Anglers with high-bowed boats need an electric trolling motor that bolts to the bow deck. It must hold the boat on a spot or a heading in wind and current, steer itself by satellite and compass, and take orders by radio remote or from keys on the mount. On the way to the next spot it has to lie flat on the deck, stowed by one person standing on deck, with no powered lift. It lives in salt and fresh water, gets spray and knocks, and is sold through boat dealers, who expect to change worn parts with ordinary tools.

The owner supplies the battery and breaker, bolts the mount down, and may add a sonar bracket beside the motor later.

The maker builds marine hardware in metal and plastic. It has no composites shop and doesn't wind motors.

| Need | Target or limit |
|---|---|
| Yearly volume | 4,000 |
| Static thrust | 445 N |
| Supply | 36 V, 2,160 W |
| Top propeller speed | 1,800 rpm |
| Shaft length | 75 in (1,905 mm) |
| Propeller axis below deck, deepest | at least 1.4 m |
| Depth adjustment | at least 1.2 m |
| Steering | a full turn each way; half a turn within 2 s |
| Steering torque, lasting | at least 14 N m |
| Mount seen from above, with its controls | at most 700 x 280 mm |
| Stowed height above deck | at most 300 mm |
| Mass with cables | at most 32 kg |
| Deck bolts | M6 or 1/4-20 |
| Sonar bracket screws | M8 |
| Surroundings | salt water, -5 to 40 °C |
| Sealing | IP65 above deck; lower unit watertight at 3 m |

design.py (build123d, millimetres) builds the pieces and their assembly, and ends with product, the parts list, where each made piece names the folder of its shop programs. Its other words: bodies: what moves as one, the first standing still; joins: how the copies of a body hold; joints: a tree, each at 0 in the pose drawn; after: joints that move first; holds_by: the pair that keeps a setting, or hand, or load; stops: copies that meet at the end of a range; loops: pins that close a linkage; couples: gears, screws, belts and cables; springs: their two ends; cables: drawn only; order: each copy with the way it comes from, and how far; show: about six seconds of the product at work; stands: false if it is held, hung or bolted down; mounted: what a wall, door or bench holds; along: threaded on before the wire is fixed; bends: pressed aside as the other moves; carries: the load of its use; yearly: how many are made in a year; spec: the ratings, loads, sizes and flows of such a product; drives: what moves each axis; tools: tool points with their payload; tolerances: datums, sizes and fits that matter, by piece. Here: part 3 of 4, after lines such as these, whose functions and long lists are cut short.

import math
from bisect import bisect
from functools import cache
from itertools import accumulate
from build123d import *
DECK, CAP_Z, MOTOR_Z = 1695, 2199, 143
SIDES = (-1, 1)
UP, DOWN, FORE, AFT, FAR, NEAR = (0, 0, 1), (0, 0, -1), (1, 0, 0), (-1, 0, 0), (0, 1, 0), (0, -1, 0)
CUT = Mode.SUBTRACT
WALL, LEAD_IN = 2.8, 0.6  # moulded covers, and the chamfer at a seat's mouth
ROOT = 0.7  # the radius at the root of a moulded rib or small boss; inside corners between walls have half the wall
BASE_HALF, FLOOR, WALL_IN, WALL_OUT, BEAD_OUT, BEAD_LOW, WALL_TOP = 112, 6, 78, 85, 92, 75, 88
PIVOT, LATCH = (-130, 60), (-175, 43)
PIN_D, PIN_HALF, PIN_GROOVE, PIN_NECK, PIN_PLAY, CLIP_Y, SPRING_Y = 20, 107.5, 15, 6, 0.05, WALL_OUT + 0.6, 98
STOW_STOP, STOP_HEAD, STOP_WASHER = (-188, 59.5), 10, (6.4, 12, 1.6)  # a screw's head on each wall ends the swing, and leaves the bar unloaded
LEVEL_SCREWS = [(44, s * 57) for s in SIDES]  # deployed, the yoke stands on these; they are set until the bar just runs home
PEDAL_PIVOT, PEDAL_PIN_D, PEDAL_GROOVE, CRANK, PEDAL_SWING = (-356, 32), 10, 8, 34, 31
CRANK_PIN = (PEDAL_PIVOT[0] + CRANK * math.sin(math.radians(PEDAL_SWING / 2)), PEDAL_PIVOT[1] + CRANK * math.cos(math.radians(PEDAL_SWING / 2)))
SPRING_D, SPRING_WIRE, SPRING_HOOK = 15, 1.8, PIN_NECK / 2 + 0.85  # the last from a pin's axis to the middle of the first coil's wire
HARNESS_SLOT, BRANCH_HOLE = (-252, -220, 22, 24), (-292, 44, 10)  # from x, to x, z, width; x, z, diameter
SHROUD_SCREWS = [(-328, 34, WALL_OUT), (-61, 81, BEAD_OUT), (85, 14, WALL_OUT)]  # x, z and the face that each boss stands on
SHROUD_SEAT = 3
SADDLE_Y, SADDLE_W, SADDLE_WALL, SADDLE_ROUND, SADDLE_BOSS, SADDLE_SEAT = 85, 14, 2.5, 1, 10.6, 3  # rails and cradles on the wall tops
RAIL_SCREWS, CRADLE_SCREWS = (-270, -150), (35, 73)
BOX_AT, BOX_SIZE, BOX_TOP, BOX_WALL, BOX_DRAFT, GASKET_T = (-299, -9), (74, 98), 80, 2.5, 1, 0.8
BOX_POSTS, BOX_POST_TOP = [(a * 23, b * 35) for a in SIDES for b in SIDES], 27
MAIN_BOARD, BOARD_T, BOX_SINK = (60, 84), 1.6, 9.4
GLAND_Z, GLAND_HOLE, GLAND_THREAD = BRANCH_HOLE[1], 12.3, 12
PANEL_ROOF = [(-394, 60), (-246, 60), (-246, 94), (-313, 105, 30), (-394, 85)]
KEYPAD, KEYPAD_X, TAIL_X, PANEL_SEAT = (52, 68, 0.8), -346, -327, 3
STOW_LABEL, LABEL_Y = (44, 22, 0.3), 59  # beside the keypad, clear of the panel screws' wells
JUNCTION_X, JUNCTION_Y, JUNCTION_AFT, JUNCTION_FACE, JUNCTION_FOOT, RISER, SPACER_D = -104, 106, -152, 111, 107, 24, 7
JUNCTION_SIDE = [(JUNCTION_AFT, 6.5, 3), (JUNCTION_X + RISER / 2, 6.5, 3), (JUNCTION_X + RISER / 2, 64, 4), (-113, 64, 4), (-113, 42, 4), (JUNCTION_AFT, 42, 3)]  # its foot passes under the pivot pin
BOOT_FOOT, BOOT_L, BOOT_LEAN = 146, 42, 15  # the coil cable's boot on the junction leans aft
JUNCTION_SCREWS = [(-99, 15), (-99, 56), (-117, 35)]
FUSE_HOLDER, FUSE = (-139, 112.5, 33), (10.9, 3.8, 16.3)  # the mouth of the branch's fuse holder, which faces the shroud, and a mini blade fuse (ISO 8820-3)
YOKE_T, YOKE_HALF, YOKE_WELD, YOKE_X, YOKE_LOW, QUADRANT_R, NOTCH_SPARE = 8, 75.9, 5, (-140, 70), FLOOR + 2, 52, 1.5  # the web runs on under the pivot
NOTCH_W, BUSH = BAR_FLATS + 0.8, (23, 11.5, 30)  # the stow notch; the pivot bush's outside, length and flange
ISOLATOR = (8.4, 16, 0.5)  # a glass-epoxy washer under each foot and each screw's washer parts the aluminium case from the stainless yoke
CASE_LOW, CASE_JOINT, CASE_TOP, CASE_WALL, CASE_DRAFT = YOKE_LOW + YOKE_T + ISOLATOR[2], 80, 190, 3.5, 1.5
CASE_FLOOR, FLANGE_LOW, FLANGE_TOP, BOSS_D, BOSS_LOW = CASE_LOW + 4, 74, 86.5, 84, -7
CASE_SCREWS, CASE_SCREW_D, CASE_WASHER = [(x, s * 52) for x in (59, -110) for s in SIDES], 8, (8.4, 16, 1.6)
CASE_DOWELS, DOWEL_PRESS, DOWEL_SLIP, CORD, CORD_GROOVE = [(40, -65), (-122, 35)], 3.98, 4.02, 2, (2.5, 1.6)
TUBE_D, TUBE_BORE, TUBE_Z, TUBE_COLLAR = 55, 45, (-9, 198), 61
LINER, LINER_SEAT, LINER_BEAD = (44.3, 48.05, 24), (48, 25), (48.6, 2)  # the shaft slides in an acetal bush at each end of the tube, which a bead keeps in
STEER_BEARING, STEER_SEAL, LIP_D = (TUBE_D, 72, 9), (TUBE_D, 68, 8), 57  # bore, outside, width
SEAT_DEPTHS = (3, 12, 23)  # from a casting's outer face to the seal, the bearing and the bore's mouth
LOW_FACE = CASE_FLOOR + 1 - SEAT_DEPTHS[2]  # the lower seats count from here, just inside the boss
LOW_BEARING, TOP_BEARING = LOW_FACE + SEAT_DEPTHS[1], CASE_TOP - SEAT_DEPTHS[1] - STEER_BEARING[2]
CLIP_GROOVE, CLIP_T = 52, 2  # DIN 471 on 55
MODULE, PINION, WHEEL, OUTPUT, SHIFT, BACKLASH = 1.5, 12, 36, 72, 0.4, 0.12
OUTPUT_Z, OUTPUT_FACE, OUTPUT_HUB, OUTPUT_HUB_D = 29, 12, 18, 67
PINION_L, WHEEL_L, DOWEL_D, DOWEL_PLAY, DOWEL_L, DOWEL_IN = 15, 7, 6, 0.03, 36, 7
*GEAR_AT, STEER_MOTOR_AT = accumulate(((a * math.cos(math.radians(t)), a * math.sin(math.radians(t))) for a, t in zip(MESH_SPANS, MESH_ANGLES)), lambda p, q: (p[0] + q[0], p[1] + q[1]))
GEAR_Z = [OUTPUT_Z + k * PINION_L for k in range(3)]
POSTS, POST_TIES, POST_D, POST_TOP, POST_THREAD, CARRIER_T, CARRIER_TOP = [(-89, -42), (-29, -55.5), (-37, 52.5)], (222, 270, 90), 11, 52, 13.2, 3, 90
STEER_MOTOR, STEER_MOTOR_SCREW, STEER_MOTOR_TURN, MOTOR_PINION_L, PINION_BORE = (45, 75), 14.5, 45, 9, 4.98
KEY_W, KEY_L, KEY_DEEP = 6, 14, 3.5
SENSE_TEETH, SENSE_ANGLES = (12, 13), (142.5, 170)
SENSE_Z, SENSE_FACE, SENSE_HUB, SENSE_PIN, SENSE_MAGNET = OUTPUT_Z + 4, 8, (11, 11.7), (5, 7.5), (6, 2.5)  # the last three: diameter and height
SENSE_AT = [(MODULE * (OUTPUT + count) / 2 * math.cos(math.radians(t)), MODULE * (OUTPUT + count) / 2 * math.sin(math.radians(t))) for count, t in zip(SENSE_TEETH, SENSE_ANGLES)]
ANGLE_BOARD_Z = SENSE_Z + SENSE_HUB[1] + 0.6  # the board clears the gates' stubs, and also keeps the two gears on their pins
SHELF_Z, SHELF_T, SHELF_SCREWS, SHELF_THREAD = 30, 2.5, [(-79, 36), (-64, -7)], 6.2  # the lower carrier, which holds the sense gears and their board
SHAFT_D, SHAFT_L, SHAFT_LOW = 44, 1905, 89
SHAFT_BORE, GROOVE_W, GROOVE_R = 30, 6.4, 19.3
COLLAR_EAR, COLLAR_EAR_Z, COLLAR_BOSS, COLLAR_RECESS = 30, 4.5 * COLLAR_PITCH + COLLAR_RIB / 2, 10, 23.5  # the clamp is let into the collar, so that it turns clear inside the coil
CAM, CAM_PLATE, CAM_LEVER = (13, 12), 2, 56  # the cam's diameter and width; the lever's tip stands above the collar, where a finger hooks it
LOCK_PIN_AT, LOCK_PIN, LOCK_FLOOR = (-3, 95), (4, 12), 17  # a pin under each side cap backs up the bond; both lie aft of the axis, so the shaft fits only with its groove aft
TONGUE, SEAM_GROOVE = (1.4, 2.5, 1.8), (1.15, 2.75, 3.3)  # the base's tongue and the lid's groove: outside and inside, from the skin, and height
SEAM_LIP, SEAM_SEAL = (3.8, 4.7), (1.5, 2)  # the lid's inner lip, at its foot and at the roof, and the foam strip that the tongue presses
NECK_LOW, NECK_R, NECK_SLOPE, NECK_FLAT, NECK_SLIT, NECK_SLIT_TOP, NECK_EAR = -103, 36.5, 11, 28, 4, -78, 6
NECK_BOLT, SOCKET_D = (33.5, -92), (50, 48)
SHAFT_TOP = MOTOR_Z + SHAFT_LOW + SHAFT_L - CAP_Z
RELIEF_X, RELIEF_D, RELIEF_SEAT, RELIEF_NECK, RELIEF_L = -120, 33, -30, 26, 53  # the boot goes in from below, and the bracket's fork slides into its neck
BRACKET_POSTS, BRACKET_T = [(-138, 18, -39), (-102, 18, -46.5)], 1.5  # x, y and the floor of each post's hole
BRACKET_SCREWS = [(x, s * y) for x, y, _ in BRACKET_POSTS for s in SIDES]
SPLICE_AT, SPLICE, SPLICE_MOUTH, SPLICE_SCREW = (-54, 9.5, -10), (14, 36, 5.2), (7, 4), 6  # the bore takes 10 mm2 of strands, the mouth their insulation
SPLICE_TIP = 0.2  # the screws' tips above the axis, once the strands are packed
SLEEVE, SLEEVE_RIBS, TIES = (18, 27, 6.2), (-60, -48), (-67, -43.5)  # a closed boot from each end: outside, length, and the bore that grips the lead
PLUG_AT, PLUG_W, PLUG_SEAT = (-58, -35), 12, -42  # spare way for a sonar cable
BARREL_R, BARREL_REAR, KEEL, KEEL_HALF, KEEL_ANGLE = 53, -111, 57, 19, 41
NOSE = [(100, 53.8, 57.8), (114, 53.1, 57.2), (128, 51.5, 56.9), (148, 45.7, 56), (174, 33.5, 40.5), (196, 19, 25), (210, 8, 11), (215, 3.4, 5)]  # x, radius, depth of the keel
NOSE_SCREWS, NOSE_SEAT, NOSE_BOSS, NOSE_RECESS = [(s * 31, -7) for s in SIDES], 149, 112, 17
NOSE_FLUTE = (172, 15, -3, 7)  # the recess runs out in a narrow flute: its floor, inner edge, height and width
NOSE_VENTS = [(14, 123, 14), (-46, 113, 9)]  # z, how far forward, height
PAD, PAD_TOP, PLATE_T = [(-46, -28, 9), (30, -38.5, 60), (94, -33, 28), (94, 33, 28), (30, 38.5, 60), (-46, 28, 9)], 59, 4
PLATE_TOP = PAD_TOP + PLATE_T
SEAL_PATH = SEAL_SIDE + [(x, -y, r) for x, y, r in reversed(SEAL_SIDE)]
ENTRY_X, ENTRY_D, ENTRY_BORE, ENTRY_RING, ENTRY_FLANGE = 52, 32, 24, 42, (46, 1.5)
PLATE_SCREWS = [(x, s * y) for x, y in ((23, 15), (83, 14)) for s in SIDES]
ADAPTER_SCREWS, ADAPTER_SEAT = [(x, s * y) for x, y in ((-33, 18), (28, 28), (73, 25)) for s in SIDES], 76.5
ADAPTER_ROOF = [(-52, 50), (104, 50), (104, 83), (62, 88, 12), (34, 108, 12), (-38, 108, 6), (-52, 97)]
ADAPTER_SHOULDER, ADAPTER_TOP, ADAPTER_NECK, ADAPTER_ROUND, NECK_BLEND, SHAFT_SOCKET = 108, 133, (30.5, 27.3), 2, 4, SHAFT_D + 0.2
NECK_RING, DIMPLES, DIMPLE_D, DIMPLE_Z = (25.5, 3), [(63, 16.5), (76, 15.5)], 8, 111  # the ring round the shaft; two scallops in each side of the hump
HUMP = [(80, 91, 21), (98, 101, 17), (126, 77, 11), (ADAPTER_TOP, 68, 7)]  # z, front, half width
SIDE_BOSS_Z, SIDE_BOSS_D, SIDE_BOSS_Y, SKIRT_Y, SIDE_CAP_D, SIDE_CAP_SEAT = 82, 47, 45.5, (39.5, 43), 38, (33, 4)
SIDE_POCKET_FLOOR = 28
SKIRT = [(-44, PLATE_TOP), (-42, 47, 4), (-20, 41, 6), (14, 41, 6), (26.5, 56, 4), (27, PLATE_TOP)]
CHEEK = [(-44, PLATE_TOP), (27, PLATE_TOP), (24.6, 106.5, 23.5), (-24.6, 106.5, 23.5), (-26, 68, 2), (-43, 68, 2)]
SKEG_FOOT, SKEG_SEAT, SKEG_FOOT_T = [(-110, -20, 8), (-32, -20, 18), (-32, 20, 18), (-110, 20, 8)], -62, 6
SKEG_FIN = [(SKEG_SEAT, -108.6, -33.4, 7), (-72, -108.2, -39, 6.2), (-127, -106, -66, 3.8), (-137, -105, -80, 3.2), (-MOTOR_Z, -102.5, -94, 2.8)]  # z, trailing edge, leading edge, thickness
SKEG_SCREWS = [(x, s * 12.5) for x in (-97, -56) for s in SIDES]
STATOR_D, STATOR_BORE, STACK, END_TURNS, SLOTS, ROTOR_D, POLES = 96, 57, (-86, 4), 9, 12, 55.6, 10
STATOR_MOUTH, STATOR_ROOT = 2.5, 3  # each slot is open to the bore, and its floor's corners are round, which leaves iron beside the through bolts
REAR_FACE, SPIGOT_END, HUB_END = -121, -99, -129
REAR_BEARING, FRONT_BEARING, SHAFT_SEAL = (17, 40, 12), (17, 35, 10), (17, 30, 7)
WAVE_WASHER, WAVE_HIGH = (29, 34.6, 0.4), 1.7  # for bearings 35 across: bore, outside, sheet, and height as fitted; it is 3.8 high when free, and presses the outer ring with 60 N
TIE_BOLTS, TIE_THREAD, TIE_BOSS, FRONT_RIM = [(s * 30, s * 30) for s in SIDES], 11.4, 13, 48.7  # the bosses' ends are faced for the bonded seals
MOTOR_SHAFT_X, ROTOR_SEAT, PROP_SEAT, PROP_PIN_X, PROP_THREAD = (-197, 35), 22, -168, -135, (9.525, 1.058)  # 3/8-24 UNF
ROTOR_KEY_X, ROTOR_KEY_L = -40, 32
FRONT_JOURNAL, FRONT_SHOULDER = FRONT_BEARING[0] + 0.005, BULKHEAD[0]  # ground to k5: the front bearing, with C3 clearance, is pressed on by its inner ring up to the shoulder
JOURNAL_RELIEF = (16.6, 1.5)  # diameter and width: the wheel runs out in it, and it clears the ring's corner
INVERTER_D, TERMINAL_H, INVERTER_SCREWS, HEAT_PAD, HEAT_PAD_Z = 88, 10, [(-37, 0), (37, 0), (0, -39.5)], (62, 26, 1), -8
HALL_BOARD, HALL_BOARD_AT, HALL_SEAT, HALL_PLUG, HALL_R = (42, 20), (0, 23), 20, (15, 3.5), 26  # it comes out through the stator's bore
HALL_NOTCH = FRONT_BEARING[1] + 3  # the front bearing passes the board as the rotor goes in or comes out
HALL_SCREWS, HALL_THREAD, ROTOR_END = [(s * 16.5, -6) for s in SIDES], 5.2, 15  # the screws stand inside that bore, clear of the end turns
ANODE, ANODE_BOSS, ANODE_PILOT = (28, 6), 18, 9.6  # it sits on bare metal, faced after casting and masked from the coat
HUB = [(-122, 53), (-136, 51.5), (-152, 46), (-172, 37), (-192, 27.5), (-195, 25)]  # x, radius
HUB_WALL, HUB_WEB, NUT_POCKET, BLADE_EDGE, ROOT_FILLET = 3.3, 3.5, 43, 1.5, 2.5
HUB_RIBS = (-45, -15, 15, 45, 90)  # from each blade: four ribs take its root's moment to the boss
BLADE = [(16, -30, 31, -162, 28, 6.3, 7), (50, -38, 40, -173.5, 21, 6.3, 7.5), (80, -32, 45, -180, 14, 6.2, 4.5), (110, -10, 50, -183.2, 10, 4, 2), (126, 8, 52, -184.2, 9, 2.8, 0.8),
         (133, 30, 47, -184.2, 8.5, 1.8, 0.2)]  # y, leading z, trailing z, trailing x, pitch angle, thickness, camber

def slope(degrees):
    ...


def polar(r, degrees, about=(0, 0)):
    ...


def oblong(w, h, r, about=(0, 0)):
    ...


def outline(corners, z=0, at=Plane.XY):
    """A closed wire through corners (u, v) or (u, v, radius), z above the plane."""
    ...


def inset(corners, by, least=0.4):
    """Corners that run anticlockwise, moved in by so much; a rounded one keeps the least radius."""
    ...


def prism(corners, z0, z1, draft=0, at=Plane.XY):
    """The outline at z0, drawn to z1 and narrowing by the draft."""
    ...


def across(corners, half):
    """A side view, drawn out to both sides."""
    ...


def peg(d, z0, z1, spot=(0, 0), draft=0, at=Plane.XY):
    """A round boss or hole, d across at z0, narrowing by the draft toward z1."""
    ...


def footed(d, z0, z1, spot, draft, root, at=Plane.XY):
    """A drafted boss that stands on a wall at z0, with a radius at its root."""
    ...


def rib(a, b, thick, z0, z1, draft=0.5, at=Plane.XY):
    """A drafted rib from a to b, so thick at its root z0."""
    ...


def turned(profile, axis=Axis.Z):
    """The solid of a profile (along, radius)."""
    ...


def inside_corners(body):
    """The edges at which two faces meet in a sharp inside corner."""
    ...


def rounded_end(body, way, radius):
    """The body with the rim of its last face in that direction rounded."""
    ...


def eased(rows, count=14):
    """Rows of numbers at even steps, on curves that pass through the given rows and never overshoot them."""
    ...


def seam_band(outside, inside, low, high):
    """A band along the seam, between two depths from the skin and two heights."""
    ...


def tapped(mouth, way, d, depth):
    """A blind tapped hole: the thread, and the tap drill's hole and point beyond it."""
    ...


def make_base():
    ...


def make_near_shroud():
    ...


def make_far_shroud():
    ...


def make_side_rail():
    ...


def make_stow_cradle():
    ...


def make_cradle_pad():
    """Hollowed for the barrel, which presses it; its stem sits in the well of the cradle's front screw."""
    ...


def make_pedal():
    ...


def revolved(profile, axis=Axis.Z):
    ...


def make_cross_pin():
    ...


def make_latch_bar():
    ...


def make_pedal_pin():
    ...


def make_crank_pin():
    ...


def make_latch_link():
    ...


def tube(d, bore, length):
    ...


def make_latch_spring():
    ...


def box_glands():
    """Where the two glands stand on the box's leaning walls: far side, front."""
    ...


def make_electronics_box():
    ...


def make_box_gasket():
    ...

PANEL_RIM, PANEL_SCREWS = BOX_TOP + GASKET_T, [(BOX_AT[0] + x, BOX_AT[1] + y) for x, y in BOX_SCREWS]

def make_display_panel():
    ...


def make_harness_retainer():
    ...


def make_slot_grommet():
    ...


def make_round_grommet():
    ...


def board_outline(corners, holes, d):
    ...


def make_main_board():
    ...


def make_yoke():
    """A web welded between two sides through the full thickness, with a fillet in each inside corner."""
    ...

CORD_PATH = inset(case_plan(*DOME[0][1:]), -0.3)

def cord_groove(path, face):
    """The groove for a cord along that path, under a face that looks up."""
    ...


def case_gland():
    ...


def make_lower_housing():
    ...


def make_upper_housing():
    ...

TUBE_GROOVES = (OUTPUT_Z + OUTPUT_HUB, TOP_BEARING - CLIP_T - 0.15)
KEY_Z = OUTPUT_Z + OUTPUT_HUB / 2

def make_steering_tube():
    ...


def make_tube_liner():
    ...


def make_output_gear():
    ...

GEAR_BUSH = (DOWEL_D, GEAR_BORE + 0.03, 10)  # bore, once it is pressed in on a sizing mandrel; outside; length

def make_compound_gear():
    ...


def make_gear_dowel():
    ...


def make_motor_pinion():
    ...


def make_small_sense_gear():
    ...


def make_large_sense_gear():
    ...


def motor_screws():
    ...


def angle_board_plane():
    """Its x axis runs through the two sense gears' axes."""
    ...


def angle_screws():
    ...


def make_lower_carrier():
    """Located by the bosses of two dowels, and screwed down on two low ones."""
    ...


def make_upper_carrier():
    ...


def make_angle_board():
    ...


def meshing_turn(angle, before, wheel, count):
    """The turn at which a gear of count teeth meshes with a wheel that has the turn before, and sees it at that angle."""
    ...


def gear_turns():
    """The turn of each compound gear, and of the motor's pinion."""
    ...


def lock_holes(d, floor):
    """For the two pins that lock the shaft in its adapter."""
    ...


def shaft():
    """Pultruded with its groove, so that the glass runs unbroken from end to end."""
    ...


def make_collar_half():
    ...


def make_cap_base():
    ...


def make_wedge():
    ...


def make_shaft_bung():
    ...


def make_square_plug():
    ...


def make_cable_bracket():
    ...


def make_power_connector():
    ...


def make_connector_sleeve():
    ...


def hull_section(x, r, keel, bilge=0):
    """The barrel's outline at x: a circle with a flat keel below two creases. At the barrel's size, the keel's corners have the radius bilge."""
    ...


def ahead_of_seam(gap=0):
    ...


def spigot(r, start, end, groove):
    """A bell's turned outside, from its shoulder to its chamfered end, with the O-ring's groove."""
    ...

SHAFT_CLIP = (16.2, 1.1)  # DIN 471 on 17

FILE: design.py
def motor_shaft_profile():
    tail, nose = MOTOR_SHAFT_X
    thread, journal, front, seat = PROP_THREAD[0] / 2, REAR_BEARING[0] / 2, FRONT_JOURNAL / 2, ROTOR_SEAT / 2
    relief = [(FRONT_SHOULDER + JOURNAL_RELIEF[1], front), (FRONT_SHOULDER + JOURNAL_RELIEF[1], JOURNAL_RELIEF[0] / 2), (FRONT_SHOULDER, JOURNAL_RELIEF[0] / 2)]
    return [(tail, 0), (nose, 0), (nose, front - 0.5), (nose - 1, front), *relief, (FRONT_SHOULDER, seat - 0.6), (FRONT_SHOULDER - 0.6, seat), (STACK[0], seat), (STACK[0], 12.5), (STACK[0] - 6, 12.5), (STACK[0] - 6, seat), (SPIGOT_END, seat),
            (SPIGOT_END, journal), (BARREL_REAR, journal), (BARREL_REAR, SHAFT_CLIP[0] / 2), (BARREL_REAR - SHAFT_CLIP[1], SHAFT_CLIP[0] / 2), (BARREL_REAR - SHAFT_CLIP[1], journal), (PROP_SEAT + 2, journal), (PROP_SEAT, journal - 0.8),
            (PROP_SEAT, 4), (PROP_SEAT - 2.5, 4), (PROP_SEAT - 2.5, thread), (tail + 0.8, thread), (tail, thread - 0.8)]


def make_motor_shaft():
    with BuildPart() as shaft:
        add(turned(motor_shaft_profile(), Axis.X))
        add(peg(4, -10, 10, (PROP_PIN_X, 0)), mode=CUT)
        with BuildSketch(Plane.XY.offset(ROTOR_SEAT / 2 - KEY_DEEP)):  # DIN 6885 key seat
            with Locations((ROTOR_KEY_X, 0)):
                SlotOverall(ROTOR_KEY_L, KEY_W)
        extrude(amount=KEY_W, mode=CUT)
    return shaft.part


def make_inverter_board():
    with BuildPart() as board:
        with BuildSketch():
            Circle(INVERTER_D / 2)
            with Locations(*[(-y, z) for y, z in TIE_BOLTS]):  # the board faces aft
                Circle(4.5, mode=CUT)
            with Locations(*INVERTER_SCREWS):
                Circle(1.6, mode=CUT)
        extrude(amount=BOARD_T)
    return board.part


def make_thermal_pad():
    with BuildPart() as pad:
        with BuildSketch():
            RectangleRounded(*HEAT_PAD[:2], 3)
        extrude(amount=HEAT_PAD[2])
    return pad.part


def make_hall_board():
    with BuildPart() as board:
        add(board_outline(oblong(*HALL_BOARD, 5), HALL_SCREWS, 3.2))
        add(peg(HALL_NOTCH, 0, BOARD_T, (0, -HALL_BOARD_AT[1])), mode=CUT)
        fillet(board.edges().filter_by(Axis.Z).group_by(Axis.Y)[0].sort_by(Axis.X)[1:-1], 1)
    return board.part


ENTRY_LOW, ENTRY_GROOVE, ENTRY_LIP = PAD_TOP - 10, PAD_TOP - 5.5, (21, 1.5)
LEAD_SEAL_L, LEAD_SEAL_NOSE = 9, ENTRY_LIP[1] + 1  # its nose lines the lip
LEAD_HOLES = {"plus": (-2.5, 5, 6), "minus": (-2.5, -5, 6), "bus": (6, 0, 3.6)}  # x, y and bore, each under its lead's size


def entry_profile():
    r, ring, flange = ENTRY_D / 2 - 0.03, ENTRY_RING / 2, ENTRY_FLANGE[0] / 2
    top, shoulder, bore = PLATE_TOP + 1, PAD_TOP + ENTRY_FLANGE[1], ENTRY_BORE / 2
    lip = [(ENTRY_LOW + ENTRY_LIP[1], bore), (ENTRY_LOW + ENTRY_LIP[1], ENTRY_LIP[0] / 2), (ENTRY_LOW, ENTRY_LIP[0] / 2)]
    return [*lip[::-1], (top - 1, bore), (top, bore + 1), (top, ring - 0.5), (top - 0.5, ring), (shoulder, ring), (shoulder, flange), (PAD_TOP, flange), *spigot(r, PAD_TOP, ENTRY_LOW, ENTRY_GROOVE)]


ENTRY_PINS, ENTRY_KEY = [polar(16.5, turn) for turn in range(45, 360, 90)], polar(22.4, 0)  # for a pin spanner; the notch that keys it to the top plate


def make_cable_entry():
    with BuildPart() as entry:
        add(turned(entry_profile()))
        add([peg(2.5, PLATE_TOP + 1, PLATE_TOP - 1, spot) for spot in ENTRY_PINS] + [peg(2.5, PAD_TOP, PLATE_TOP, ENTRY_KEY)], mode=CUT)
    return entry.part


def make_lead_seal():
    r, lip = ENTRY_BORE / 2 + 1, ENTRY_LIP[0] / 2 - 0.1
    with BuildPart() as bung:
        add(turned([(-LEAD_SEAL_NOSE, 0), (LEAD_SEAL_L, 0), (LEAD_SEAL_L, r + 0.1), (2, r), (0, r - 1.5), (0, lip), (-LEAD_SEAL_NOSE, lip - 0.2)]))
        add([peg(d, -LEAD_SEAL_NOSE, LEAD_SEAL_L, (x, y)) for x, y, d in LEAD_HOLES.values()], mode=CUT)
    return bung.part


def make_top_plate():
    with BuildPart() as plate:
        add(prism(PAD, PAD_TOP, PLATE_TOP, 2))
        add(cord_groove(SEAL_PATH, PLATE_TOP), mode=CUT)
        pocket = prism([(-18, -13, 3), (10, -15, 3), (10, 15, 3), (-18, 13, 3)], PLATE_TOP, PLATE_TOP - 2, 5)
        add(pocket - (peg(62, PLATE_TOP, PAD_TOP, (34, 0), -5) - peg(58.4, PLATE_TOP, PAD_TOP, (34, 0), 5)), mode=CUT)  # an arched rib crosses it
        add([prism(oblong(24, 3.6, 1, (0, s * 28.2)), PLATE_TOP, PLATE_TOP - 2, 5) for s in SIDES] + [peg(6, PLATE_TOP, PLATE_TOP - 1.5, (16, s * 5), 5) for s in SIDES], mode=CUT)
        add([peg(ENTRY_RING + 0.4, PAD_TOP, PLATE_TOP, (ENTRY_X, 0)), peg(ENTRY_FLANGE[0] + 0.4, PAD_TOP, PAD_TOP + ENTRY_FLANGE[1], (ENTRY_X, 0))], mode=CUT)
        add(peg(2.2, PAD_TOP, PAD_TOP + ENTRY_FLANGE[1], (ENTRY_X + ENTRY_KEY[0], 0)))
        add([peg(5.5, PAD_TOP, PLATE_TOP, spot) for spot in PLATE_SCREWS + ADAPTER_SCREWS], mode=CUT)
    return plate.part


def cord_ring(corners, cord):
    """A round cord laid along an outline."""
    path = outline(corners)
    with BuildPart() as ring:
        with BuildSketch(Plane(path @ 0, z_dir=path % 0)):
            Circle(cord / 2)
        sweep(path=path)
    return ring.part


def make_shaped_seal():
    return cord_ring(SEAL_PATH, CORD)


def hump_body():
    return Solid.make_loft([outline([(8, -half - 4, 3), (front, -half + 1, half - 2), (front, half - 1, half - 2), (8, half + 4, 3)], z) for z, front, half in eased(HUMP, 10)])


def adapter_room(stock=0):
    """What the lower core leaves: the leads' way from the shaft to the cable entry, and room for the plate's screw heads."""
    low, grown = PLATE_TOP - stock, stock * slope(2)
    room = prism(inset(SEAL_PATH, 2 - grown), low, 82, 2)
    vault = prism([(31, -12, 5), (74, -9, 5), (74, 9, 5), (31, 12, 5)], 81, 118, 7)
    heel = prism(oblong(9, 11, 4, (-31, 0)), 81, 102, 2)
    return [room + vault + heel + peg(SHAFT_BORE + 6, 81, SHAFT_LOW, draft=2)] + [peg(11.2, PLATE_TOP + 4, low, spot, -2) for spot in PLATE_SCREWS if spot[0] > ENTRY_X]


def side_pocket(s):
    """The side cap's seat, cored deeper round the boss in its middle."""
    spot, floor = (0, SIDE_BOSS_Z), s * SIDE_POCKET_FLOOR
    return peg(SIDE_CAP_SEAT[0], s * SIDE_BOSS_Y, floor, spot, 2, Plane.XZ) - peg(17, floor, s * (SIDE_BOSS_Y - SIDE_CAP_SEAT[1]), spot, 2, Plane.XZ)


def adapter_casting(stock):
    """The underside, which closes the shaped seal, has stock and is faced between the skirts."""
    (foot, top), (ring, step), low = ADAPTER_NECK, NECK_RING, PLATE_TOP - stock
    with BuildPart() as casting:
        add(prism(inset(PAD, 0.1 - stock * slope(2)), low, ADAPTER_SHOULDER + 1, 2) & across(ADAPTER_ROOF, 50))
        roof, walls = (casting.faces().filter_by(lambda face: lean < face.normal_at().Z < lean + 0.7) for lean in (0.4, -0.4))
        fillet(roof.edges() & walls.edges(), ADAPTER_ROUND)
        root = [(ADAPTER_SHOULDER - 0.3, foot, NECK_BLEND), (ADAPTER_SHOULDER - 0.3, foot + NECK_BLEND), (96, foot + NECK_BLEND + 1)]
        neck = turned([(96, 0), (ADAPTER_TOP, 0), (ADAPTER_TOP, ring - 0.1), (ADAPTER_TOP - step, ring), (ADAPTER_TOP - step, top, 1), *root])
        add([hump_body(), neck & prism(inset(PAD, 0.5), PLATE_TOP, ADAPTER_TOP + 1, 2)])
        for s in SIDES:
            add(prism([(x, low) for x, _ in CHEEK[:2]] + CHEEK[2:], s * 20, s * SKIRT_Y[1], at=Plane.XZ))
            add(prism(SKIRT, s * 20, s * SKIRT_Y[1], at=Plane.XZ) - prism(oblong(200, 2 * SKIRT_Y[0], 0), PLATE_TOP, 30, -1.5))
            add(peg(SIDE_BOSS_D, s * SKIRT_Y[1], s * SIDE_BOSS_Y, (0, SIDE_BOSS_Z), 20, Plane.XZ))
            add([side_pocket(s)] + [peg(DIMPLE_D, DIMPLE_Z, ADAPTER_TOP, (x, s * y), -2) for x, y in DIMPLES], mode=CUT)
        add(adapter_room(stock), mode=CUT)
        add(peg(SHAFT_SOCKET - 2 * stock, ADAPTER_TOP, SHAFT_LOW + stock, draft=1 if stock else 0), mode=CUT)
        add(peg(SHAFT_BORE + 5.4, SHAFT_LOW, SHAFT_LOW + 2, draft=-2), mode=CUT)
        add([peg(9.6, ADAPTER_SEAT, ADAPTER_TOP, spot, -1.1) for spot in ADAPTER_SCREWS], mode=CUT)
    return casting.part


def adapter_threads():
    """M8 on each side for a sonar bracket."""
    return [((0, s * (SIDE_BOSS_Y - SIDE_CAP_SEAT[1]), SIDE_BOSS_Z), (0, -s, 0), 8, 12) for s in SIDES]


def make_shaft_adapter():
    with BuildPart() as adapter:
        add(adapter_casting(0))
        add(peg(SHAFT_SOCKET + 2 * LEAD_IN, ADAPTER_TOP, ADAPTER_TOP - 1, draft=45), mode=CUT)
        add([peg(5.5, PLATE_TOP, ADAPTER_SEAT, spot) for spot in ADAPTER_SCREWS] + [tapped(*thread) for thread in adapter_threads()], mode=CUT)
        add(lock_holes(DOWEL_PRESS, LOCK_FLOOR), mode=CUT)
    return adapter.part


def make_side_cap():
    r, seat = SIDE_CAP_D / 2, SIDE_CAP_SEAT[0] / 2
    barbs = [(0, seat), (-3, seat), (-3, seat + 0.6), (-6, seat), (-6, seat + 0.6), (-9, seat - 0.8)]
    return revolved([(0, 0), (2.5, 0), (2.5, r - 0.4, 1.2), (0, r), *barbs, (-9, seat - 3.2), (0, seat - 3.5)])


def fin_section(z, trailing, leading, thick):
    edge = 0.7 + 0.23 * thick
    points = [(trailing, -edge), (trailing + 0.6 * (leading - trailing), -thick / 2), (leading, -edge)]
    near, far = [(x, y, z) for x, y in points], [(x, -y, z) for x, y in reversed(points)]
    return Wire([Edge.make_spline(near), Edge.make_line(near[-1], far[0]), Edge.make_spline(far), Edge.make_line(far[-1], near[0])])


def skeg_casting(stock):
    under, top = SKEG_SEAT - SKEG_FOOT_T, SKEG_SEAT + stock
    with BuildPart() as skeg:
        add(Solid.make_loft([outline(inset(SKEG_FOOT, by), z) for z, by in ((top, -stock / 40), (SKEG_SEAT - 1.2, 0.03), (under, 1.3))], ruled=True))
        add(Solid.make_loft([fin_section(*row) for row in eased(SKEG_FIN, 12)]))
        add(prism(oblong(55, 11, 4.5, (-74, 0)), SKEG_SEAT - 3, top, -10), mode=CUT)
        add([peg(9.6, under, SKEG_SEAT - 2.5, spot, 3) for spot in SKEG_SCREWS] + [peg(5.5, under, top, spot) for spot in SKEG_SCREWS], mode=CUT)
    return skeg.part


def make_skeg():
    return skeg_casting(0)  # its foot is faced, and bears bare on the housing's pad, so that the anode guards it too


@cache
def nose_body(wall=0):
    rows = [(x - wall * k / (len(NOSE) - 1) * 1.4 - bool(wall), max(r - wall * (1 - 0.1 * k), 1.5), max(keel - wall * (1 - 0.1 * k), 2.5)) for k, (x, r, keel) in enumerate(NOSE)]
    return Solid.make_loft([hull_section(*row, 2 * wall) for row in eased(rows)])


def nose_vents():
    return [prism(oblong(130, high + 4, 0, (0, z)), 98, reach, 6, Plane.YZ) - prism(oblong(30, 200, 0), 90, 140, at=Plane.YZ) for z, reach, high in NOSE_VENTS]


def nose_wells(wall=0):
    """The recesses for the two screws, open to the side; with a wall, what stands round them inside."""
    floor, inner, level, width = NOSE_FLUTE
    wells = [prism(oblong(24 + 2 * wall, NOSE_RECESS + 2 * wall, NOSE_RECESS / 2 - 0.5 + wall, (y + math.copysign(4, y), z)), NOSE_SEAT - wall, 220, -0.6, Plane.YZ) for y, z in NOSE_SCREWS]
    flutes = [prism(oblong(16 + 2 * wall, width + 2 * wall, width / 2 - 0.5 + wall, (s * (inner + 8), level)), floor - wall, 220, -0.6, Plane.YZ) for s in SIDES]
    return [rounded_end(recess, AFT, (WALL + wall) / 2) for recess in wells + flutes]


def make_nose_cone():
    with BuildPart() as cone:
        add(nose_body() & ahead_of_seam(0.5))
        add(nose_body(WALL) - nose_wells(WALL), mode=CUT)
        fillet([edge for edge in inside_corners(cone.part) if edge.center().X > NOSE_SEAT - 2 * WALL and edge.bounding_box().max.X < NOSE[-2][0] - WALL], WALL / 2)  # round the recesses' walls
        add(nose_vents(), mode=CUT)
        add([footed(11.6, NOSE_SEAT - WALL, NOSE_BOSS, spot, 0.6, ROOT, Plane.YZ) for spot in NOSE_SCREWS])
        add(nose_wells() + [peg(5.5, NOSE_SEAT, NOSE_BOSS, spot, -0.6, Plane.YZ) for spot in NOSE_SCREWS], mode=CUT)
    return cone.part


def make_anode():
    r, thick = ANODE[0] / 2, ANODE[1]
    return revolved([(0, 4.9), (thick, 5.1), (thick, r - 0.6, 1), (0, r)])


def hub_body(wall=0):
    rim = [(x + (k == 0) * bool(wall), r - wall * 1.05) for k, (x, r) in enumerate(HUB[:-1] if wall else HUB)]
    curve = Edge.make_spline(rim[:5])
    corners = [*rim[4:], (rim[-1][0], 0), (rim[0][0], 0), rim[0]]
    return Solid.revolve(Face(Wire([curve, *map(Edge.make_line, corners, corners[1:])])), 360, Axis.X)


def nut_pocket(wall=0):
    return peg(NUT_POCKET + 2 * wall, HUB[-1][0], PROP_SEAT - HUB_WEB + wall * HUB_WEB / HUB_WALL, draft=2, at=Plane.YZ)


def camber_x(row, z):
    """Where the middle of a blade's thickness lies at that height."""
    _, leading, trailing, x, pitch, _, camber = row
    return x + (trailing - z) * (slope(pitch) + 4 * camber * (z - leading) / (trailing - leading) ** 2)


def blade_section(row):
    y, leading, trailing, _, _, thick, _ = row
    stations = [(leading + (trailing - leading) * t, BLADE_EDGE + (thick - BLADE_EDGE) * fill) for t, fill in ((0, 0), (0.15, 0.7), (0.4, 1), (0.7, 0.8), (1, 0))]
    back, face = ([(camber_x(row, z) + side * t / 2, y, z) for z, t in stations][::side] for side in (1, -1))
    return Wire([Edge.make_spline(back), Edge.make_line(back[-1], face[0]), Edge.make_spline(face), Edge.make_line(face[-1], back[0])])


def make_propeller():
    mouth = PROP_PIN_X + 4
    with BuildPart() as propeller:
        add(hub_body())
        blade = Solid.make_loft([blade_section(row) for row in eased(BLADE, 12)])
        add([blade, blade.rotate(Axis.X, 180)])
        fillet(propeller.edges(Select.NEW), ROOT_FILLET)
        add(hub_body(HUB_WALL) - nut_pocket(HUB_WALL), mode=CUT)
        add(peg(24, PROP_SEAT - 1, mouth, draft=0.6, at=Plane.YZ))
        add([rib(polar(11, turn + half), polar(52, turn + half), 2.6, -192, mouth - 3, at=Plane.YZ) & hub_body(HUB_WALL / 2) for turn in HUB_RIBS for half in (0, 180)])
        add(prism(oblong(9.8, 31.6, 3), PROP_SEAT - 1, mouth, 0.6, Plane.YZ))
        add([nut_pocket(), peg(REAR_BEARING[0] + 0.05, PROP_SEAT, mouth, draft=-0.55, at=Plane.YZ), peg(9.8, PROP_SEAT - HUB_WEB, PROP_SEAT, at=Plane.YZ)], mode=CUT)
        add(prism(oblong(4.2, 26, 0), mouth, PROP_SEAT + 1, 0.55, Plane.YZ), mode=CUT)  # for the drive pin
    return propeller.part


# ---------------------------------------------------------------- bought parts

def hexagon(flats):
    return [polar(flats / math.sqrt(3), turn) for turn in range(0, 360, 60)]


@cache
def screw(kind, d, length):
    """A stainless screw: its bearing face on z = 0, its shank toward -z."""
    r, tip = d / 2, 0.12 * d
    head = {"cap": {3: 2.75, 4: 3.5, 5: 4.25, 6: 5, 8: 6.5}.get(d), "button": 0.95 * d, "sunk": 1.12 * d, "tapping": 0.95 * d, "set": r}[kind]
    top, flats = {"cap": (d, 0.8 * d), "button": (0.55 * d, 0.6 * d), "sunk": (0, 0.62 * d), "tapping": (0.83 * d, 0), "set": (0, 0.5 * d)}[kind]
    crown = {"cap": [(top, 0.9 * head), (0.9 * top, head), (0, head), (0, r)], "button": [(top, 0.4 * head), (0.4 * top, 0.9 * head), (0.15 * top, head), (0, head), (0, r)], "sunk": [(0, head), (r - head, r)],
             "tapping": [(top, 0.68 * head), (0.55 * top, head), (0, head), (0, r)], "set": [(0, r)]}[kind]
    point = [(0.8 * d - length, r), (-length, 0.1 * d)] if kind == "tapping" else [(tip - length, r), (-length, r - tip)]
    with BuildPart() as part:
        add(turned([(-length, 0), (top, 0), *crown, *point]))
        add(prism(hexagon(flats), top, top - 0.42 * d) if flats else [prism(oblong(a * d, b * d, 0), top, top - 0.4 * d) for a, b in ((1, 0.22), (0.22, 1))], mode=CUT)
    return part.part


@cache
def nut(d, flats, high, collar=0):
    with BuildPart() as part:
        add(prism(hexagon(flats), 0, high) & turned([(0, 0), (high, 0), (high, flats / 2), (high - 0.06 * flats, 0.6 * flats), (0.06 * flats, 0.6 * flats), (0, flats / 2)]))
        if collar:
            add(peg(0.94 * flats, high, high + collar, draft=15))
        add(peg(d, 0, high + collar), mode=CUT)
    return part.part


@cache
def washer(bore, d, thick):
    return tube(d, bore, thick)


@cache
def insert():
    return revolved([(-8, 2), (0, 2), (0, 2.5), (-8, 2.5)])


@cache
def cable_tie():
    with BuildPart() as part:
        with BuildSketch():
            SlotCenterToCenter(2 * SPLICE_AT[1], SLEEVE[0] + 2)
            with Locations((0, -SLEEVE[0] / 2 - 2)):
                Rectangle(5, 4)
            SlotCenterToCenter(2 * SPLICE_AT[1], SLEEVE[0], mode=CUT)
        extrude(amount=2.5)
    return part.part


@cache
def dowel(d, length):
    return revolved([(0, 0), (length, 0), (length, 0.4 * d), (length - 0.1 * d, d / 2), (0.1 * d, d / 2), (0, 0.4 * d)])


@cache
def magnet(d, high):
    return revolved([(0, 0), (high, 0), (high, d / 2 - 0.15), (high - 0.2, d / 2), (0.2, d / 2), (0, d / 2 - 0.15)])


@cache
def e_clip(groove, d, thick):
    with BuildPart() as part:
        with BuildSketch():
            Circle(d / 2)
            Circle(groove / 2, mode=CUT)
            Rectangle(d, 0.84 * groove, align=(Align.MIN, Align.CENTER), mode=CUT)
            for s in SIDES:  # reliefs between the three lugs, where it springs
                add(Face(Wire.make_circle(0.39 * d)) & Face(outline([(0, 0), polar(d, s * 75), polar(d, s * 165)])), mode=CUT)
        extrude(amount=thick)
    return part.part


@cache
def circlip(groove, width, thick):
    """DIN 471 on a shaft; with a negative width, DIN 472 in a bore."""
    with BuildPart() as part:
        with BuildSketch():
            Circle(groove / 2 + max(width, 0))
            Circle(groove / 2 + min(width, 0), mode=CUT)
            Rectangle(groove, 0.12 * groove, align=(Align.MIN, Align.CENTER), mode=CUT)
            with Locations(*[polar((groove + width) / 2, s * 13) for s in SIDES]):
                Circle(abs(width) / 5, mode=CUT)
        extrude(amount=thick)
    return part.part


@cache
def o_ring(bore):
    with BuildPart() as part:
        Torus((bore + CORD) / 2, CORD / 2)
    return part.part


@cache
def bearing_ring(size, outer):
    bore, d, width = size
    split = bore + 0.32 * (d - bore)
    return tube(d, split + 0.3, width) if outer else tube(split, bore, width)


def wave_washer():
    """Three waves, at the height as fitted; the lower crests stand on z = 0."""
    bore, d, thick = WAVE_WASHER
    rims = [Edge.make_spline([(*polar(size / 2, turn), (WAVE_HIGH - thick) / 2 * (1 + math.cos(math.radians(3 * turn)))) for turn in range(0, 360, 10)], periodic=True) for size in (bore, d)]
    with BuildPart() as part:
        extrude(Face.make_surface_from_curves(*rims), amount=thick, dir=UP)
    return part.part


@cache
def lip_seal(size):
    bore, d, width = size
    r, h = bore / 2, (d - bore) / 2
    shape = [(0.93, 0), (1, 0.1), (1, 0.9), (0.93, 1), (0.74, 1), (0.72, 0.28), (0.34, 0.28), (0.3, 0.5), (0.42, 0.66), (0.34, 0.95), (0.25, 0.95), (0, 0.72), (0.21, 0.28), (0.23, 0)]
    return revolved([(b * width, r + a * h) for a, b in shape])


@cache
def flanged_bush():
    bore, r, flange = PIN_D / 2, BUSH[0] / 2, BUSH[2] / 2
    wall, end = r - bore, r - bore - BUSH[1]
    return revolved([(end, bore), (wall, bore), (wall, flange), (0, flange), (0, r), (end + 0.6, r), (end, r - 0.3)])


@cache
def sintered_bush():
    bore, r, length = GEAR_BUSH[0] / 2, GEAR_BUSH[1] / 2, GEAR_BUSH[2]
    return revolved([(0, bore), (length, bore), (length, r - 0.3), (length - 0.3, r), (0.3, r), (0, r - 0.3)])


@cache
def parallel_key(length):
    with BuildPart() as part:
        with BuildSketch():
            SlotOverall(length, KEY_W)
        extrude(amount=KEY_W)
    return part.part


@cache
def gland():
    with BuildPart() as part:
        add([turned([(-GLAND_THREAD, 0), (22, 0), (22, 6), (17, 8.1), (5.5, 8.4), (5.5, 6), (-GLAND_THREAD, 6)]), prism(hexagon(15), 0, 3.5)])
        add(peg(6.2, -GLAND_THREAD, 22), mode=CUT)
    return part.part


def cam_lever():
    """Shut, past centre: the thrust plate bears on z = 0, the stud points to -z and the lever to +x."""
    (d, width), top = CAM, CAM_PLATE + CAM[0]
    with BuildPart() as part:
        add([peg(width, 0, CAM_PLATE + 0.5), peg(5, 0, -25), peg(d, -width / 2, width / 2, (0, CAM_PLATE + d / 2), at=Plane.XZ)])
        add(across([(0, top - 6), (9, top - 3.6, 8), (CAM_LEVER, top - 3, 1.4), (CAM_LEVER, top, 1.4), (0, top - 0.1)], width / 2 - 1.5))
    return part.part


def steering_motor():
    d, length = STEER_MOTOR
    with BuildPart() as part:
        add(turned([(-4.5, 0), (length, 0), (length, d / 2, 1.5), (0, d / 2, 1.5), (0, 8.75), (-4.5, 8.75)]))
        add([prism(oblong(0.8, 5, 0, (-12, s * 9)), length, length + 5) for s in SIDES])
        add([peg(5.1, -4.5, length - 4)] + [peg(4, 0, 6, polar(s * STEER_MOTOR_SCREW, STEER_MOTOR_TURN)) for s in SIDES], mode=CUT)
    return part.part


def stator_slots():
    return [prism([polar(31, turn - 7), (*polar(41.5, turn - 8), STATOR_ROOT), (*polar(41.5, turn + 8), STATOR_ROOT), polar(31, turn + 7)], *STACK, at=Plane.YZ) for turn in range(0, 360, 360 // SLOTS)]


def stator_stack():
    with BuildPart() as part:
        add(peg(STATOR_D, *STACK, at=Plane.YZ))
        add([peg(STATOR_BORE, *STACK, at=Plane.YZ), *stator_slots()], mode=CUT)
        add([rib((0, 0), polar((STATOR_BORE + STATOR_D) / 4, turn), STATOR_MOUTH, *STACK, 0, Plane.YZ) for turn in range(0, 360, 360 // SLOTS)], mode=CUT)
        add([peg(5.8, *STACK, spot, at=Plane.YZ) for spot in TIE_BOLTS], mode=CUT)
    return part.part


def stator_windings():
    with BuildPart() as part:
        add([turned([(x, 30.5), (x + way * END_TURNS, 30.5, 3), (x + way * END_TURNS, 39.3, 3), (x, 39.3)], Axis.X) for x, way in zip(STACK, SIDES)] + stator_slots())
    return part.part


def rotor():
    end = ROTOR_END
    with BuildPart() as part:
        add(peg(ROTOR_D, STACK[0], end, at=Plane.YZ))
        add([rib(polar(ROTOR_D / 2 - 3.5, turn), polar(ROTOR_D, turn), 2, STACK[0], end, 0, Plane.YZ) for turn in range(0, 360, 360 // POLES)], mode=CUT)
        add([peg(ROTOR_SEAT - 0.02, STACK[0], end, at=Plane.YZ), prism(oblong(KEY_W, 2 * (KEY_W - KEY_DEEP + 0.3), 0, (0, ROTOR_SEAT / 2)), STACK[0], end, at=Plane.YZ)], mode=CUT)
    return part.part


def keypad():
    with BuildPart() as part:
        add(prism(oblong(*KEYPAD[:2], 6), 0, KEYPAD[2]))
        add([peg(14, KEYPAD[2], KEYPAD[2] + 0.4, (-8, y), 45) for y in (-21, 0, 21)])
    return part.part


def stow_label():
    with BuildPart() as part:
        add(prism(oblong(*STOW_LABEL[:2], 2), 0, STOW_LABEL[2]))
    return part.part


def fuse_holder(back, front, grow=0):
    x, y, z = FUSE_HOLDER
    return prism(oblong(19 + 2 * grow, 12 + 2 * grow, 4 + grow, (x, z)), back - y, -y - front, at=Plane.XZ)


def branch_fuse():
    x, y, z = FUSE_HOLDER
    return prism(oblong(*FUSE[:2], 0.5, (x, z)), -y - FUSE[2] / 4, 3 * FUSE[2] / 4 - y, at=Plane.XZ)


def fuse_cap():
    neck = FUSE_HOLDER[1] - JUNCTION_FOOT
    with BuildPart() as part:
        add(fuse_holder(neck, 6, 2))
        add([fuse_holder(neck, 0, -0.2), fuse_holder(0, 4.5, -2)], mode=CUT)
    return part.part

def harness_junction():
    """The moulded-on block where battery cable, box lead and coil cable meet; the box lead's fuse sits at the tap."""
    with BuildPart() as part:
        add(prism(JUNCTION_SIDE, -WALL_OUT, -JUNCTION_FACE, at=Plane.XZ))
        add(prism(oblong(54, 100, 0, (JUNCTION_AFT, 0)), -JUNCTION_FOOT, -JUNCTION_FACE, at=Plane.XZ), mode=CUT)
        add([fuse_holder(10, 0), prism(oblong(RISER, RISER, 7, (JUNCTION_X, JUNCTION_Y)), 63.5, BOOT_FOOT + 4)])
        add(Pos(JUNCTION_X, JUNCTION_Y, BOOT_FOOT) * Rot(0, -BOOT_LEAN) * turned([(-3, 0), (BOOT_L, 0), (BOOT_L, 10.5), (31, 11), (30, 13), (21, 14), (20, 12), (17, 12), (16, 14.5), (-3, 14.5)]))
        add([peg(SPACER_D, -WALL_OUT, -JUNCTION_FACE, spot, at=Plane.XZ) for spot in JUNCTION_SCREWS] + [branch_fuse()], mode=CUT)
    return part.part


def strain_relief():
    r, neck = RELIEF_D / 2, RELIEF_NECK / 2
    head = [(10, 12), (5, r), (BRACKET_T, r), (BRACKET_T, neck), (0, neck), (0, r)]
    return revolved([(-RELIEF_L, 0), (10, 0), *head, (-28, r), (-29, r - 2), (-33, r - 2), (-34, r), (2 - RELIEF_L, r - 1), (-RELIEF_L, r - 4)])


def seam_seal():
    middle, top = sum(SEAM_GROOVE[:2]) / 2, SEAM_GROOVE[2]
    return seam_band(middle - SEAM_SEAL[0] / 2, middle + SEAM_SEAL[0] / 2, top - SEAM_SEAL[1], top)


# ---------------------------------------------------------------- assembly

ON_DECK, ON_CAP, ON_MOTOR = Pos(0, 0, DECK), Pos(0, 0, CAP_Z), Pos(0, 0, MOTOR_Z)


def facing(point, way):
    """At that point, with z along that way."""
    return Location(Plane(point, z_dir=way))


if __name__ == "__main__":
    on_box = ON_DECK * Pos(*BOX_AT)
    spring, rail, cradle, cradle_pad, shaped_seal = make_latch_spring(), make_side_rail(), make_stow_cradle(), make_cradle_pad(), make_shaped_seal()
    liner, gear_dowel = make_tube_liner(), make_gear_dowel()
    sense_gears = [ON_DECK * Pos(*spot, SENSE_Z) * Rot(0, 0, meshing_turn(angle, 0, OUTPUT, count)) for spot, angle, count in zip(SENSE_AT, SENSE_ANGLES, SENSE_TEETH)]
    gear, collar, connector, sleeve, anode, side_cap = make_compound_gear(), make_collar_half(), make_power_connector(), make_connector_sleeve(), make_anode(), make_side_cap()
    to_latch, to_pivot = Vector(LATCH[0] - CRANK_PIN[0], 0, LATCH[1] - CRANK_PIN[1]), Vector(PIVOT[0] - LATCH[0], 0, PIVOT[1] - LATCH[1]).normalized()
    (roof_x, roof_z), rise = PANEL_ROOF[4], (PANEL_ROOF[3][1] - PANEL_ROOF[4][1]) / (PANEL_ROOF[3][0] - PANEL_ROOF[4][0])
    glands = [(on_box * Location(plane), BOX_WALL) for plane in box_glands()] + [(ON_DECK * Location(case_gland()), CASE_WALL)]
    on_pinion, collar_z, neck_face = ON_DECK * Pos(*STEER_MOTOR_AT), TUBE_Z[1] + COLLAR_EAR_Z, NECK_EAR + 0.17
    splices = [ON_CAP * Pos(SPLICE_AT[0], s * SPLICE_AT[1], SPLICE_AT[2]) for s in SIDES]
    pocket = PROP_SEAT - HUB_WEB - ANODE[1]
    assembly = Compound(children=[
        ON_DECK * make_base(),  # Base-1
        ON_DECK * make_near_shroud(),  # Near shroud-1
        ON_DECK * make_far_shroud(),  # Far shroud-1
        *[ON_DECK * facing((x, s * (foot + SHROUD_SEAT), z), (0, s, 0)) * screw("cap", 5, 10) for s in SIDES for x, z, foot in SHROUD_SCREWS],  # Shroud screw
        *[ON_DECK * Pos(0, s * SADDLE_Y) * rail for s in SIDES],  # Side rail
        *[ON_DECK * Pos(0, s * SADDLE_Y) * cradle for s in SIDES],  # Stow cradle
        *[ON_DECK * Pos(x, s * SADDLE_Y, WALL_TOP + SADDLE_SEAT) * screw("cap", 4, 10) for s in SIDES for x in RAIL_SCREWS + CRADLE_SCREWS],  # Rail screw
        *[ON_DECK * Pos(0, s * SADDLE_Y) * cradle_pad for s in SIDES],  # Cradle pad
        *[ON_DECK * facing((STOW_STOP[0], s * WALL_IN, STOW_STOP[1]), (0, -s, 0)) * washer(*STOP_WASHER) for s in SIDES],  # Stow stop washer
        *[ON_DECK * facing((STOW_STOP[0], s * (WALL_IN - STOP_WASHER[2]), STOW_STOP[1]), (0, -s, 0)) * screw("cap", 6, 8) for s in SIDES],  # Stow stop screw, thread lock
        *[ON_DECK * facing((*spot, YOKE_LOW - 8), DOWN) * screw("set", 8, 8) for spot in LEVEL_SCREWS],  # Level screw, thread lock
        on_box * make_electronics_box(),  # Electronics box-1
        *[on_box * facing((*spot, FLOOR), DOWN) * insert() for spot in BOX_POSTS],  # Box insert
        *[on_box * facing((*spot, 0.22), DOWN) * screw("sunk", 4, 12) for spot in BOX_POSTS],  # Box screw
        on_box * Pos(0, 0, BOX_POST_TOP) * make_main_board(),  # Main board-1
        *[on_box * Pos(*spot, BOX_POST_TOP + BOARD_T) * screw("tapping", 2.9, 9.5) for spot in BOX_POSTS],  # Main board screw
        on_box * Pos(0, 0, BOX_TOP - 0.1) * make_box_gasket(),  # Box gasket-1
        ON_DECK * make_display_panel(),  # Display panel-1
        *[ON_DECK * Pos(*spot, PANEL_RIM + PANEL_SEAT) * screw("tapping", 3.5, 13) for spot in PANEL_SCREWS],  # Panel screw
        ON_DECK * Location(Plane((KEYPAD_X, 0, roof_z + rise * (KEYPAD_X - roof_x)), x_dir=(1, 0, rise), z_dir=(-rise, 0, 1))) * keypad(),  # Keypad-1
        ON_DECK * Location(Plane((KEYPAD_X, LABEL_Y, roof_z + rise * (KEYPAD_X - roof_x)), x_dir=(1, 0, rise), z_dir=(-rise, 0, 1))) * stow_label(),  # Stow label-1
        *[place * Pos(0, 0, GASKET_T) * gland() for place, _ in glands],  # Cable gland
        *[place * Pos(0, 0, -0.1) * washer(12, 16, 1) for place, _ in glands],  # Gland seal
        *[place * Pos(0, 0, -wall - 6) * nut(12, 18, 6) for place, wall in glands],  # Gland nut
        ON_DECK * harness_junction(),  # Harness junction-1
        ON_DECK * branch_fuse(),  # Branch fuse-1
        ON_DECK * fuse_cap(),  # Fuse cap-1
        *[ON_DECK * facing((x, WALL_OUT, z), FAR) * washer(4.3, SPACER_D, JUNCTION_FACE - WALL_OUT) for x, z in JUNCTION_SCREWS],  # Harness spacer
        ON_DECK * Location(Plane(((HARNESS_SLOT[0] + HARNESS_SLOT[1]) / 2, WALL_OUT, HARNESS_SLOT[2]), x_dir=FORE, z_dir=FAR)) * make_slot_grommet(),  # Slot grommet-1
        ON_DECK * facing((BRANCH_HOLE[0], WALL_OUT, BRANCH_HOLE[1]), FAR) * make_round_grommet(),  # Round grommet-1
        ON_DECK * Location(Plane.XZ.offset(-JUNCTION_FACE - 2)) * make_harness_retainer(),  # Harness retainer-1
        *[ON_DECK * facing((x, JUNCTION_FACE + 2, z), FAR) * screw("cap", 4, 35) for x, z in JUNCTION_SCREWS],  # Harness screw
        ON_DECK * make_pedal(),  # Pedal-1
        ON_DECK * facing((PEDAL_PIVOT[0], 0, PEDAL_PIVOT[1]), FAR) * make_pedal_pin(),  # Pedal pin-1
        ON_DECK * facing((CRANK_PIN[0], 0, CRANK_PIN[1]), FAR) * make_crank_pin(),  # Crank pin-1
        *[ON_DECK * Location(Plane((PEDAL_PIVOT[0], s * (CLIP_Y + 0.02), PEDAL_PIVOT[1]), x_dir=DOWN, z_dir=(0, s, 0))) * e_clip(PEDAL_GROOVE, 16, 1) for s in SIDES],  # Pedal clip
        ON_DECK * Location(Plane((CRANK_PIN[0], 0, CRANK_PIN[1]), x_dir=to_latch, z_dir=to_latch.cross(Vector(FAR)))) * make_latch_link(),  # Latch link-1
        ON_DECK * facing((PIVOT[0], 0, PIVOT[1]), FAR) * make_cross_pin(),  # Cross pin-1
        ON_DECK * Location(Plane((LATCH[0], 0, LATCH[1]), x_dir=FORE, z_dir=FAR)) * make_latch_bar(),  # Latch bar-1
        *[ON_DECK * Location(Plane((x, s * (CLIP_Y + 0.02), z), x_dir=UP, z_dir=(0, s, 0))) * e_clip(PIN_GROOVE, 29, 1.5) for x, z in (PIVOT, LATCH) for s in SIDES],  # Cross pin clip
        *[ON_DECK * facing(Vector(LATCH[0], s * SPRING_Y, LATCH[1]) + to_pivot * SPRING_HOOK, to_pivot) * spring for s in SIDES],  # Latch spring
        ON_DECK * make_yoke(),  # Yoke-1
        *[ON_DECK * facing((PIVOT[0], s * YOKE_HALF, PIVOT[1]), (0, s, 0)) * flanged_bush() for s in SIDES],  # Pivot bush
        ON_DECK * make_lower_housing(),  # Lower steering housing-1
        ON_DECK * make_upper_housing(),  # Upper steering housing-1
        ON_DECK * Pos(0, 0, CASE_JOINT - CORD_GROOVE[1] / 2) * cord_ring(CORD_PATH, CORD),  # Case O-ring-1
        *[ON_DECK * Pos(*spot, FLANGE_LOW + 0.2) * dowel(4, 12) for spot in CASE_DOWELS],  # Case dowel
        *[ON_DECK * Pos(*spot, z) * washer(*ISOLATOR) for z in (CASE_LOW - ISOLATOR[2], FLANGE_TOP) for spot in CASE_SCREWS],  # Isolating washer
        *[ON_DECK * Pos(*spot, FLANGE_TOP + ISOLATOR[2]) * washer(*CASE_WASHER) for spot in CASE_SCREWS],  # Case washer
        *[ON_DECK * Pos(*spot, FLANGE_TOP + ISOLATOR[2] + CASE_WASHER[2]) * screw("cap", CASE_SCREW_D, 80) for spot in CASE_SCREWS],  # Case screw
        *[ON_DECK * facing((0, 0, face - s * (SEAT_DEPTHS[0] + STEER_SEAL[2])), (0, 0, s)) * lip_seal(STEER_SEAL) for face, s in zip((LOW_FACE, CASE_TOP), SIDES)],  # Tube seal
        *[ON_DECK * Pos(0, 0, z) * bearing_ring(STEER_BEARING, True) for z in (LOW_BEARING, TOP_BEARING)],  # Tube bearing outer ring
        *[ON_DECK * Pos(0, 0, z) * bearing_ring(STEER_BEARING, False) for z in (LOW_BEARING, TOP_BEARING)],  # Tube bearing inner ring
        ON_DECK * make_steering_tube(),  # Steering tube-1
        *[ON_DECK * facing((0, 0, z - s * LINER_SEAT[1]), (0, 0, s)) * liner for z, s in zip(TUBE_Z, SIDES)],  # Tube liner
        *[ON_DECK * Pos(0, 0, z + 0.08) * circlip(CLIP_GROOVE, 5, CLIP_T) for z in TUBE_GROOVES],  # Tube circlip
        ON_DECK * Location(Plane((KEY_DEEP - TUBE_D / 2, 0, KEY_Z), x_dir=UP, z_dir=AFT)) * parallel_key(KEY_L),  # Gear key-1
        ON_DECK * Pos(0, 0, OUTPUT_Z) * make_output_gear(),  # Output gear-1
        sense_gears[0] * make_small_sense_gear(),  # Small sense gear-1
        sense_gears[1] * make_large_sense_gear(),  # Large sense gear-1
        *[place * Pos(0, 0, SENSE_HUB[1] - SENSE_MAGNET[1]) * magnet(*SENSE_MAGNET) for place in sense_gears],  # Encoder magnet
        ON_DECK * make_lower_carrier(),  # Lower gear carrier-1
        ON_DECK * make_upper_carrier(),  # Upper gear carrier-1
        *[ON_DECK * Pos(*spot, CARRIER_TOP) * screw("cap", 5, 50) for spot in POSTS],  # Carrier screw
        *[ON_DECK * Pos(*spot, SHELF_Z + SHELF_T) * screw("cap", 3, 8) for spot in SHELF_SCREWS],  # Lower carrier screw
        ON_DECK * Location(angle_board_plane()) * make_angle_board(),  # Steering encoder board-1
        *[ON_DECK * Pos(*spot, ANGLE_BOARD_Z + BOARD_T) * screw("tapping", 2.2, 6.5) for spot in angle_screws()],  # Encoder board screw
        *[ON_DECK * Pos(*spot, z - DOWEL_IN) * gear_dowel for spot, z in zip(GEAR_AT, GEAR_Z)],  # Gear dowel
        *[ON_DECK * Pos(*spot, z) * Rot(0, 0, turn) * gear for spot, z, turn in zip(GEAR_AT, GEAR_Z, gear_turns())],  # Compound gear
        *[ON_DECK * Pos(*spot, z + up) * sintered_bush() for spot, z in zip(GEAR_AT, GEAR_Z) for up in (0, PINION_L + WHEEL_L - GEAR_BUSH[2])],  # Gear bush
        on_pinion * Pos(0, 0, CARRIER_TOP) * steering_motor(),  # Steering motor-1
        on_pinion * Pos(0, 0, GEAR_Z[2] + PINION_L - 1) * dowel(5, 82),  # Steering motor shaft-1
        on_pinion * Pos(0, 0, GEAR_Z[2] + PINION_L - 1) * Rot(0, 0, gear_turns()[3]) * make_motor_pinion(),  # Motor pinion-1
        *[ON_DECK * facing((*spot, CARRIER_TOP - CARRIER_T), DOWN) * screw("button", 4, 8) for spot in motor_screws()],  # Steering motor screw
        ON_MOTOR * shaft(),  # Shaft-1
        *[ON_MOTOR * facing((LOCK_PIN_AT[0], s * LOCK_FLOOR, LOCK_PIN_AT[1]), (0, s, 0)) * dowel(*LOCK_PIN) for s in SIDES],  # Shaft lock pin
        *[ON_DECK * Pos(0, 0, TUBE_Z[1]) * Rot(0, 0, turn) * collar for turn in (0, 180)],  # Depth collar half
        ON_DECK * Location(Plane((-COLLAR_BOSS, COLLAR_EAR, collar_z), x_dir=UP, z_dir=AFT)) * cam_lever(),  # Depth lever-1
        ON_DECK * facing((COLLAR_BOSS, -COLLAR_EAR, collar_z), FORE) * screw("cap", 5, 25),  # Collar screw-1
        *[ON_DECK * Location(Plane((s * (COLLAR_BOSS - 4.7), s * COLLAR_EAR, collar_z), x_dir=FAR, z_dir=(s, 0, 0))) * nut(5, 8, 4.7) for s in SIDES],  # Collar nut
        ON_CAP * make_wedge(),  # Wedge-1
        ON_CAP * make_cap_base(),  # Cap base-1
        *[ON_CAP * facing((neck_face + 0.8, s * NECK_BOLT[0], NECK_BOLT[1]), FORE) * screw("cap", 4, 20) for s in SIDES],  # Neck bolt
        *[ON_CAP * facing((a * neck_face, s * NECK_BOLT[0], NECK_BOLT[1]), (a, 0, 0)) * washer(4.3, 9, 0.8) for a in SIDES for s in SIDES],  # Neck washer
        *[ON_CAP * facing((-neck_face - 0.8, s * NECK_BOLT[0], NECK_BOLT[1]), AFT) * nut(4, 7, 3.2, 1.8) for s in SIDES],  # Neck nut
        ON_CAP * Pos(*PLUG_AT, PLUG_SEAT) * make_square_plug(),  # Square plug-1
        ON_CAP * Pos(0, 0, SHAFT_TOP + WALL) * make_shaft_bung(),  # Shaft bung-1
        ON_CAP * Pos(RELIEF_X, 0, RELIEF_SEAT) * strain_relief(),  # Coil cable boot-1
        ON_CAP * Pos(0, 0, RELIEF_SEAT) * make_cable_bracket(),  # Cable bracket-1
        *[ON_CAP * Pos(*spot, RELIEF_SEAT + BRACKET_T) * screw("tapping", 3.5, 9.5) for spot in BRACKET_SCREWS],  # Bracket screw
        *[place * connector for place in splices],  # Power connector
        *[place * Pos(s * SPLICE_SCREW, 0, SPLICE_TIP + 6) * screw("set", 5, 6) for place in splices for s in SIDES],  # Connector screw
        *[place * Rot(0, 0, turn) * sleeve for turn in (180, 0) for place in splices],  # Connector sleeve
